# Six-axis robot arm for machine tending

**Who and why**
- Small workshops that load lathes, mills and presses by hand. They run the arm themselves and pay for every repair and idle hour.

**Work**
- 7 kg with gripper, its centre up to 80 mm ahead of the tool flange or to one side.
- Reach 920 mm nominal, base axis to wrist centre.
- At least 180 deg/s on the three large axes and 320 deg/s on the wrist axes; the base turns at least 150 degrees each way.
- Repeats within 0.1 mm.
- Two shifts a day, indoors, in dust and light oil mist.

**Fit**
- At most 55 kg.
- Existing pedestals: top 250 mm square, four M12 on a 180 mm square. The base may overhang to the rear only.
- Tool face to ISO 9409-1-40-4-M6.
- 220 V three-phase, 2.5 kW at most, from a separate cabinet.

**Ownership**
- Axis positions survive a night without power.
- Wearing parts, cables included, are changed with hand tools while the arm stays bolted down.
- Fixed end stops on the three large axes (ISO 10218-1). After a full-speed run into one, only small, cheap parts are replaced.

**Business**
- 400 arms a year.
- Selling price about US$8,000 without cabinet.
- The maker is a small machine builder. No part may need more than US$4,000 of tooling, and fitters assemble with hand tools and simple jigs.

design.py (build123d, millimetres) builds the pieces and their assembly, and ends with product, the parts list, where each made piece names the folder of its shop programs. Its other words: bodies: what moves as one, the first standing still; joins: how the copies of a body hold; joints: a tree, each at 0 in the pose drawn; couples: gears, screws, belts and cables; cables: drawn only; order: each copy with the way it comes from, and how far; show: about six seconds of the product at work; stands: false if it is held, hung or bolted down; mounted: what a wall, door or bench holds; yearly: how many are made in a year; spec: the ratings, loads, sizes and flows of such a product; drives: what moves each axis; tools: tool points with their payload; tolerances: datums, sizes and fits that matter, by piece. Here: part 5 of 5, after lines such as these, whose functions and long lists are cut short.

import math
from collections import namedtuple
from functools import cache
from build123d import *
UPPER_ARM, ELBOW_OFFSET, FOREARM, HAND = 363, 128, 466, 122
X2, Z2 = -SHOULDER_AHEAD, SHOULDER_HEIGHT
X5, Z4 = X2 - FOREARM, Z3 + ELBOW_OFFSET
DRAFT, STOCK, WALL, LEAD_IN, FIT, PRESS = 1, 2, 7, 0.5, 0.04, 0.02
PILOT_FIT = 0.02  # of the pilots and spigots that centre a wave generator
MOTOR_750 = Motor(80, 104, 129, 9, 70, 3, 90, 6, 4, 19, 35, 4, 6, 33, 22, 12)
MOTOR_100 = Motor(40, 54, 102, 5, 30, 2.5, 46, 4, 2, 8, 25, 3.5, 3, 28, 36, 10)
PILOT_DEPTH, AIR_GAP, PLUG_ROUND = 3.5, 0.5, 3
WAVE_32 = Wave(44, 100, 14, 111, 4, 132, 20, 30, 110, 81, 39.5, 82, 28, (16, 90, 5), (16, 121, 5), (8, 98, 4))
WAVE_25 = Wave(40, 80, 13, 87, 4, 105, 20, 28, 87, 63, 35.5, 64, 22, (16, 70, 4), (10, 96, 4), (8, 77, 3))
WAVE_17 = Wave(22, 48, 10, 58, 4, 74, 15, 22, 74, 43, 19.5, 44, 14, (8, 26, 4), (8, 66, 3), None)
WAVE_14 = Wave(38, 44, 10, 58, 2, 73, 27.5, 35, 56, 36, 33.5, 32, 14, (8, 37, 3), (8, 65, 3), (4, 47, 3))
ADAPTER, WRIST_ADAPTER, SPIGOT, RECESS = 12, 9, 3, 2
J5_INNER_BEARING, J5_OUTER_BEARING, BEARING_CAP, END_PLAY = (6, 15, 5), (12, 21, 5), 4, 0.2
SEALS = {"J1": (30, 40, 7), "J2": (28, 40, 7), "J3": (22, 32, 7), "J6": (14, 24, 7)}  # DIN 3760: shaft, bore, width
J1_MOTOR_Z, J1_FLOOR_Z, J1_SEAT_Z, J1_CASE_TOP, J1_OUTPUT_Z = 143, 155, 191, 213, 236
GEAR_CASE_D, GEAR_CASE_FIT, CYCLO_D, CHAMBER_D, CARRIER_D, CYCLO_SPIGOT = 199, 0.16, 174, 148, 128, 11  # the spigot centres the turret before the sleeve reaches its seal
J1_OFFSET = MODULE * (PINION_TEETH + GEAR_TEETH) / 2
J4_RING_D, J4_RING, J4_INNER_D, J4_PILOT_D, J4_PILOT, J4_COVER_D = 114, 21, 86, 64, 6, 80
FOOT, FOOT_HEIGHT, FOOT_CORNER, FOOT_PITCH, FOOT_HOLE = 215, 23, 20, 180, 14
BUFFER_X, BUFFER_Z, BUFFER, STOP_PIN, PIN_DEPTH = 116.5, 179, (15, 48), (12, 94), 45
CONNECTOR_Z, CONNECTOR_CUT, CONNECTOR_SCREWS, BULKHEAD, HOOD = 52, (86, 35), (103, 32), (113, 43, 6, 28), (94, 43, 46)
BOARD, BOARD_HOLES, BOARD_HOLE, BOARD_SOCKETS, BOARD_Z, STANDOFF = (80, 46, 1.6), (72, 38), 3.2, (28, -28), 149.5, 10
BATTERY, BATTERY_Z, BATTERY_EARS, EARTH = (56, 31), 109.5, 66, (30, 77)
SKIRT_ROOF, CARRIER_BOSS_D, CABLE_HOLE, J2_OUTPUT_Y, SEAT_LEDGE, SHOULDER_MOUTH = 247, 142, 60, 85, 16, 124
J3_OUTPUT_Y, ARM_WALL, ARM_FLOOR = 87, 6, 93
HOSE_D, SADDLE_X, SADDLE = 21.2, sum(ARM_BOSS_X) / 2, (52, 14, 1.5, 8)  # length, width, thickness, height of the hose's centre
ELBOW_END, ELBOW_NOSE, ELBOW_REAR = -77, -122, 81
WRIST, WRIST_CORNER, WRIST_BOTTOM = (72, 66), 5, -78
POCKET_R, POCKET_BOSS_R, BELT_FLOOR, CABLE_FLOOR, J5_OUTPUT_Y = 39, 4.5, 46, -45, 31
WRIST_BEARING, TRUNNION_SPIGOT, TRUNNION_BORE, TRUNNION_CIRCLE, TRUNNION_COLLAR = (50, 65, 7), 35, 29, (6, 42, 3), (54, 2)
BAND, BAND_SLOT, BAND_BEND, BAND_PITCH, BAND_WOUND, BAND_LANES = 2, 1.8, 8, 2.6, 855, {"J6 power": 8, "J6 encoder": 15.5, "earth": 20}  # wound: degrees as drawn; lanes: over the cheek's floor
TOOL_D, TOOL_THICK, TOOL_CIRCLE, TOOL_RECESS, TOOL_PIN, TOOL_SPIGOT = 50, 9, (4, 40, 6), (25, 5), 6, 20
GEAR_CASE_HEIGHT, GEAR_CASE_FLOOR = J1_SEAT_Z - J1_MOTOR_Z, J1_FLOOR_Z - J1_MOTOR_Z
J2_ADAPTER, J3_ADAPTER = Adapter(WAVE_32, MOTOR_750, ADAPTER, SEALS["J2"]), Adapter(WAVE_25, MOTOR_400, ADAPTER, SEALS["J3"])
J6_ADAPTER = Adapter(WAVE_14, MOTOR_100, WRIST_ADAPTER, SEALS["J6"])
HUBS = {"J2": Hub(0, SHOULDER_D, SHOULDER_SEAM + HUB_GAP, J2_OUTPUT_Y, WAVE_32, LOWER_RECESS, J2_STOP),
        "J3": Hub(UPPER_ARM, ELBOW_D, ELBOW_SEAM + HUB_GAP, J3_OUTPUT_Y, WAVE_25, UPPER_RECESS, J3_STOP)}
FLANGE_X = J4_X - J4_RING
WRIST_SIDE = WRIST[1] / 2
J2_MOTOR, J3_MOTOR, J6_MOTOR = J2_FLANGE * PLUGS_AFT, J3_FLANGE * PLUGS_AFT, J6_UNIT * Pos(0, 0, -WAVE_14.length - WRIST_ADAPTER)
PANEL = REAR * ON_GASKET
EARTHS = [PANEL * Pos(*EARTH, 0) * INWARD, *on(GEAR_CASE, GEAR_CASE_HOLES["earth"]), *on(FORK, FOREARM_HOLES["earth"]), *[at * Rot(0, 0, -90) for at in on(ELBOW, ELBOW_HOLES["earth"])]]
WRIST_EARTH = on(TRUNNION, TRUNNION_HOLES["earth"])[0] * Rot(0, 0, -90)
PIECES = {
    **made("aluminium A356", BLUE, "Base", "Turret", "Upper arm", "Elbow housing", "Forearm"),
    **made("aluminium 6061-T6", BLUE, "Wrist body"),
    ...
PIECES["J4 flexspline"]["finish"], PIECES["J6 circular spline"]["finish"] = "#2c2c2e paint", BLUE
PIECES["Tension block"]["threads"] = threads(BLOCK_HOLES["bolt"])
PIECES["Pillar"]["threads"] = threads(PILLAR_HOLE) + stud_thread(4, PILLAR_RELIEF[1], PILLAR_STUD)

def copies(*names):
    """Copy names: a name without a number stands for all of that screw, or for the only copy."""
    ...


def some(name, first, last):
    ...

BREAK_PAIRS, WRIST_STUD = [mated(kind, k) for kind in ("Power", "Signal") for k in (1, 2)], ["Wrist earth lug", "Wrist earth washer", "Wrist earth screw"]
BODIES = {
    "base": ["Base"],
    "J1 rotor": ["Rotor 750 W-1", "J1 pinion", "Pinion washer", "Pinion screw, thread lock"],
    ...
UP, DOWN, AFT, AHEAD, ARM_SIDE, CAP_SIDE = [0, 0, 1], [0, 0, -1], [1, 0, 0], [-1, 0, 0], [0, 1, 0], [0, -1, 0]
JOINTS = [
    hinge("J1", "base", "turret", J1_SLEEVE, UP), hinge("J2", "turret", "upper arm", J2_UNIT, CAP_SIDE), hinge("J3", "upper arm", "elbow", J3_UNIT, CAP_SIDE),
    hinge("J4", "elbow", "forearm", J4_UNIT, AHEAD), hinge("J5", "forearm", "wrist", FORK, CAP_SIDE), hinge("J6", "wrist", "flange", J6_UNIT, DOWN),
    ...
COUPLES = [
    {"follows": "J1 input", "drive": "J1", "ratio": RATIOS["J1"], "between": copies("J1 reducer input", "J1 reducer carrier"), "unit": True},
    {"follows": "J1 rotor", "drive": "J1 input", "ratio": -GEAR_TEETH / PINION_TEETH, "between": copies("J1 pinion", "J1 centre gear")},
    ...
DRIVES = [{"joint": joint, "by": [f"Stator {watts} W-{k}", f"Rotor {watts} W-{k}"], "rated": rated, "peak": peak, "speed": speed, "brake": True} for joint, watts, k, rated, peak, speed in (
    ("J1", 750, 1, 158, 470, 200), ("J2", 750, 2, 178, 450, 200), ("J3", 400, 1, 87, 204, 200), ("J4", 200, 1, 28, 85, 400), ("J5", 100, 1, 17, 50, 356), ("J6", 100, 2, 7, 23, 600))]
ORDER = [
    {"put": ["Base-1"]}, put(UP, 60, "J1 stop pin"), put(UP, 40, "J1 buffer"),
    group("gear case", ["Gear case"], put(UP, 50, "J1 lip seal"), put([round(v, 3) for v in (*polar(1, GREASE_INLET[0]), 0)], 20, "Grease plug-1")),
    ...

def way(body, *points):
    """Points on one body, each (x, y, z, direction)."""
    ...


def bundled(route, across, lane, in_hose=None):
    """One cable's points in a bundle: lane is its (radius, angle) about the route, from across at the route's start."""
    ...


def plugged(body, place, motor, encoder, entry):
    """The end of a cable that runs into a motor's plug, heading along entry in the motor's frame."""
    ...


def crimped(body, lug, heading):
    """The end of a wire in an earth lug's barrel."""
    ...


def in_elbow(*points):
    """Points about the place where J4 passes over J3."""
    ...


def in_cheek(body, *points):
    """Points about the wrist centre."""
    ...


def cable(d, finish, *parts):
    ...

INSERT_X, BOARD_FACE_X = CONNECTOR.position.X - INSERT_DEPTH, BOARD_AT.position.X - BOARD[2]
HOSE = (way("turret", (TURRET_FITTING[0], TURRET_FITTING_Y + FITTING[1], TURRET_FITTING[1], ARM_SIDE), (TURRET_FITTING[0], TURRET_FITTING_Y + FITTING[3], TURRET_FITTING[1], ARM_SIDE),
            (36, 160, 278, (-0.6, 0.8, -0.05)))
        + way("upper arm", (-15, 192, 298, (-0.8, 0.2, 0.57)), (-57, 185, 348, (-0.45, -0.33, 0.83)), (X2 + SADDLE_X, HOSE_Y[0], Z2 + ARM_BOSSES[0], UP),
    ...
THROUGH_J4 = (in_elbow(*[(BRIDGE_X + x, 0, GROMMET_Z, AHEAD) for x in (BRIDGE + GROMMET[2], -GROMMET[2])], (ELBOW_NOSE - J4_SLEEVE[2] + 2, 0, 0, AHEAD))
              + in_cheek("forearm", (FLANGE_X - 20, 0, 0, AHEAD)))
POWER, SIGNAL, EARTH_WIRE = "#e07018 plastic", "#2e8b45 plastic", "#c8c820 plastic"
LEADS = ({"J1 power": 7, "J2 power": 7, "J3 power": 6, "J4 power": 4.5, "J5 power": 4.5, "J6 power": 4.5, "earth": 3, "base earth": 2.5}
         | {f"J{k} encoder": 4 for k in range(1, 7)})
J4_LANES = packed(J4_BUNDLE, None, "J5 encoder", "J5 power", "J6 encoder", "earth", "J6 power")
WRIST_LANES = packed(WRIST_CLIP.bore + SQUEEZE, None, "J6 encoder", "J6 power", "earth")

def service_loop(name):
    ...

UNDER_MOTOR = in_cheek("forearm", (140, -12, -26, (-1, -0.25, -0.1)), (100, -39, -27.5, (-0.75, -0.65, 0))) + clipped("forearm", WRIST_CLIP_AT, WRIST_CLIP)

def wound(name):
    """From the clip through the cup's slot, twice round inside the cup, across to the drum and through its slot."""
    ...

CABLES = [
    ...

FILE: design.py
    cable(LEADS["earth"], EARTH_WIRE, crimped("elbow", EARTHS[5], AFT), in_elbow((53, -36, -5, (0.65, 0.75, 0)), (59, -16, -2, (-0.15, 1, 0.1))), bundled(THROUGH_J4, UP, J4_LANES["earth"]),
          in_cheek("forearm", (140, -25, 15, (-1, -0.35, 0.2)), (100, -42, 25, (-1, -0.2, 0))), crimped("forearm", EARTHS[2], AHEAD)),
    cable(BAND, POWER, wound("J6 power"), in_cheek("wrist", (-4, -49, -1, (0.45, 0.5, -0.75))), plugged("wrist", J6_MOTOR, MOTOR_100, False, CAP_SIDE)),
    cable(BAND, SIGNAL, wound("J6 encoder"), in_cheek("wrist", (-4, -55, 6.5, (0.7, 0.7, -0.05))), plugged("wrist", J6_MOTOR, MOTOR_100, True, CAP_SIDE)),
    cable(BAND, EARTH_WIRE, crimped("forearm", EARTHS[3], AFT), in_cheek("forearm", (77, -51, -10, DOWN), (75, -52, -19, (-0.6, 0, -0.8))), bundled(UNDER_MOTOR, UP, WRIST_LANES["earth"])[-2:-1], wound("earth"),
          in_cheek("wrist", (-1, -61, -3, (0.3, 0.3, -0.9)), (8, -54, -14, (0.8, 0.55, 0))), crimped("wrist", WRIST_EARTH, AHEAD)),
    *[cable(1.5, finish, way("base", (PANEL.position.X - 10, -25, BATTERY_Z + 7.5 * side, CAP_SIDE), (158, -36, BATTERY_Z + 8 * side + 4, (-1, 0, 0.4)),
                             (148, side - 30, BOARD_Z - 19, UP), (BOARD_FACE_X, side - BOARD_SOCKETS[0], BOARD_Z, AFT))) for finish, side in (("red plastic", 1), ("black plastic", -1))],
    # The board's lead has a loop that lets the battery cover, or the connector's plate, come 120 away.
    cable(4, "grey plastic", way("base", (BOARD_FACE_X, -BOARD_SOCKETS[1], BOARD_Z, AHEAD), (146, 24, 134, (-0.4, -0.4, -0.8)), (138, 0, 119, CAP_SIDE), (131, -20, 120, CAP_SIDE),
                                 (130, -38, 102, DOWN), (132, -20, 85, (0.25, 1, 0)), (149, 17, 89, (0.35, 1, 0)), (153, 35, 64, DOWN), (INSERT_X, 35, CONNECTOR_Z - 6, AFT))),
    cable(LEADS["base earth"], EARTH_WIRE, service_loop("base earth"), way("base", (54, -51, 110, (-0.35, 0, 1))), crimped("base", EARTHS[1], AHEAD)),
    cable(LEADS["base earth"], EARTH_WIRE, crimped("base", EARTHS[0], AFT), way("base", (165, 4, 75, (-1, 0, -0.2)), (155, 15, 68, (0, 0.9, -0.45)), (INSERT_X, 27, CONNECTOR_Z + 10, AFT))),
    cable(HOSE_D, "black rubber", HOSE),
]


def fits(*features):
    """Round faces that are held closer than the rest, each as (a point on its skin, its band) and, if it matters, its true position."""
    return {"general": "ISO 2768-mK", "features": [dict(zip(("at", "size", "position"), (list(at), *limits))) for at, *limits in features]}


def adapter_fits(adapter):
    """Pilot and spigot centre the wave generator; the lip seal's bore is to DIN 3760."""
    wave, motor, thick, seal = adapter
    return fits(((motor.pilot / 2, 0, PILOT_DEPTH - 1), "H7", 0.02), (((wave.mouth - PILOT_FIT) / 2, 0, thick + 1), "h6", 0.02), ((seal[1] / 2, 0, PILOT_DEPTH + SPIGOT), "H8"))


TOLERANCES = {
    "Base": fits(((-GEAR_CASE_D / 2, 0, J1_MOTOR_Z + SPIGOT), "H8"), ((BUFFER_X + STOP_PIN[0] / 2, 0, BUFFER_Z - PIN_DEPTH / 2), "H7")),
    "Gear case": fits(((J1_OFFSET, MOTOR_750.pilot / 2, PILOT_DEPTH - 1), "H7", 0.03), ((CHAMBER_D / 2, 0, GEAR_CASE_HEIGHT - SPIGOT), "H7"), (((GEAR_CASE_FIT - GEAR_CASE_D) / 2, 0, SPIGOT), "h8"),
                      ((SEALS["J1"][1] / 2, 0, GEAR_CASE_FLOOR - SPIGOT), "H8")),
    "Turret": fits(((CARRIER_D / 2, 0, J1_OUTPUT_Z - RECESS / 2), "H8"), ((X2, J2_OUTPUT_Y - WAVE_32.seat - SPIGOT, Z2 + WAVE_32.body / 2), "H8")),
    "Upper arm": fits(*[((0, hub.output - RECESS / 2, hub.z + hub.wave.output / 2), "H7") for hub in HUBS.values()]),
    "J2 motor adapter": adapter_fits(J2_ADAPTER), "J3 motor adapter": adapter_fits(J3_ADAPTER), "J6 motor adapter": adapter_fits(J6_ADAPTER),
    "Elbow housing": fits(((0, J3_OUTPUT_Y - WAVE_25.seat - SPIGOT, WAVE_25.body / 2), "H7"), ((ELBOW_NOSE + SPIGOT, 0, ELBOW_OFFSET + J4_PILOT_D / 2), "H7")),
    "Forearm": fits(((0, BELT_FLOOR - SPIGOT, WAVE_17.nose_d / 2), "H7"), ((0, CABLE_FLOOR + SPIGOT, WRIST_BEARING[1] / 2), "H7"), ((FLANGE_X - SPIGOT, 0, J4_COVER_D / 2), "H7")),
    "J5 bearing cap": fits(((J5_OUTER_BEARING[1] / 2, 0, 0), "H7", 0.02), (((WAVE_17.mouth - PILOT_FIT) / 2, 0, -RECESS / 2), "h6", 0.02)),
    "Wrist body": fits(((0, SPIGOT - WRIST_SIDE, TRUNNION_SPIGOT / 2), "H7"), ((0, J5_OUTPUT_Y + RECESS / 2, WAVE_17.output / 2), "H7"), ((WAVE_14.body / 2, 0, WRIST_BOTTOM + RECESS), "H7")),
    "Trunnion": fits((((TRUNNION_SPIGOT - FIT) / 2, 0, -RECESS), "h7")),
    "Tool flange": fits(((TOOL_RECESS[0] / 2, 0, TOOL_THICK - SPIGOT), "H7"), ((TOOL_PIN / 2 - TOOL_CIRCLE[1] / 2, 0, TOOL_THICK - SPIGOT), "H7"), ((TOOL_D / 2, 0, SPIGOT), "h8"),
                        (((TOOL_SPIGOT - FIT) / 2, 0, -RECESS / 2), "h7")),
}

product = {
    "name": "Six-axis industrial robot arm, 7 kg, 920 mm",
    "yearly": 400,
    "pieces": PIECES,
    "bodies": {name: copies(*names) for name, names in BODIES.items()},
    "joins": [[*copies(a, b), "press"] for a, b in (
        ("J1 lip seal", "Gear case"), ("J2 lip seal", "J2 motor adapter"), ("J3 lip seal", "J3 motor adapter"), ("J6 lip seal", "J6 motor adapter"),
        ("J1 stop pin", "Base"), ("J1 buffer", "J1 stop pin"), *zip(some("Stop dowel", 1, 6), ["Turret"] * 2 + ["Elbow housing"] * 4), *((peg, "Upper arm") for peg in some("Buffer peg", 1, 4)),
        *zip(some("J2 buffer", 1, 2) + some("J3 buffer", 1, 2), [f"Buffer peg-{k}" for k in (2, 1, 4, 3)]), *((bumper, "Forearm") for bumper in some("J5 bumper", 1, 2)),
        ("Wrist bearing inner ring", "Trunnion"), ("J5 tip bearing inner ring", "J5 wave generator"), ("J5 cap bearing inner ring", "J5 wave generator"),
        *((standoff, "Battery cover") for standoff in some("Standoff", 1, 4)), ("Bridge grommet", "Socket bridge"))] + [[pair[0], "Socket bridge-1", "snap"] for pair in BREAK_PAIRS],
    "joints": JOINTS,
    "couples": COUPLES,
    "drives": DRIVES,
    "tools": [{"on": "Tool flange-1", "at": [X5, 0, Z4 - HAND], "payload_kg": 7}],
    "cables": CABLES,
    "tolerances": TOLERANCES,
    "order": ORDER,
    "show": [
        {"move": {"J1": -55, "J2": 35, "J3": 5, "J5": -40, "J6": -90}, "seconds": 1.3},
        {"move": {"J2": 52, "J3": 8, "J5": -60}, "seconds": 0.7},
        {"move": {"J2": 5, "J3": -15, "J5": 10}, "seconds": 0.8},
        {"move": {"J1": 20, "J2": -20, "J3": -10, "J4": 120, "J5": -150, "J6": 300}, "seconds": 1.3},
        {"move": {"J1": 120, "J2": 48, "J3": 6, "J4": 0, "J5": -54, "J6": 90}, "seconds": 1.4},
        {"move": {"J1": 0, "J2": 0, "J3": 0, "J5": 0, "J6": 0}, "seconds": 1.2},
    ],
    "stands": False,
    "mounted": ["Base-1"],
    "spec": {"grams": 50000, "volts": 220, "watts": 2500, "mates": [["Tool flange-1", f"PCD {TOOL_CIRCLE[1]}"], ["Base-1", f"holes {FOOT_PITCH}"]]},
}
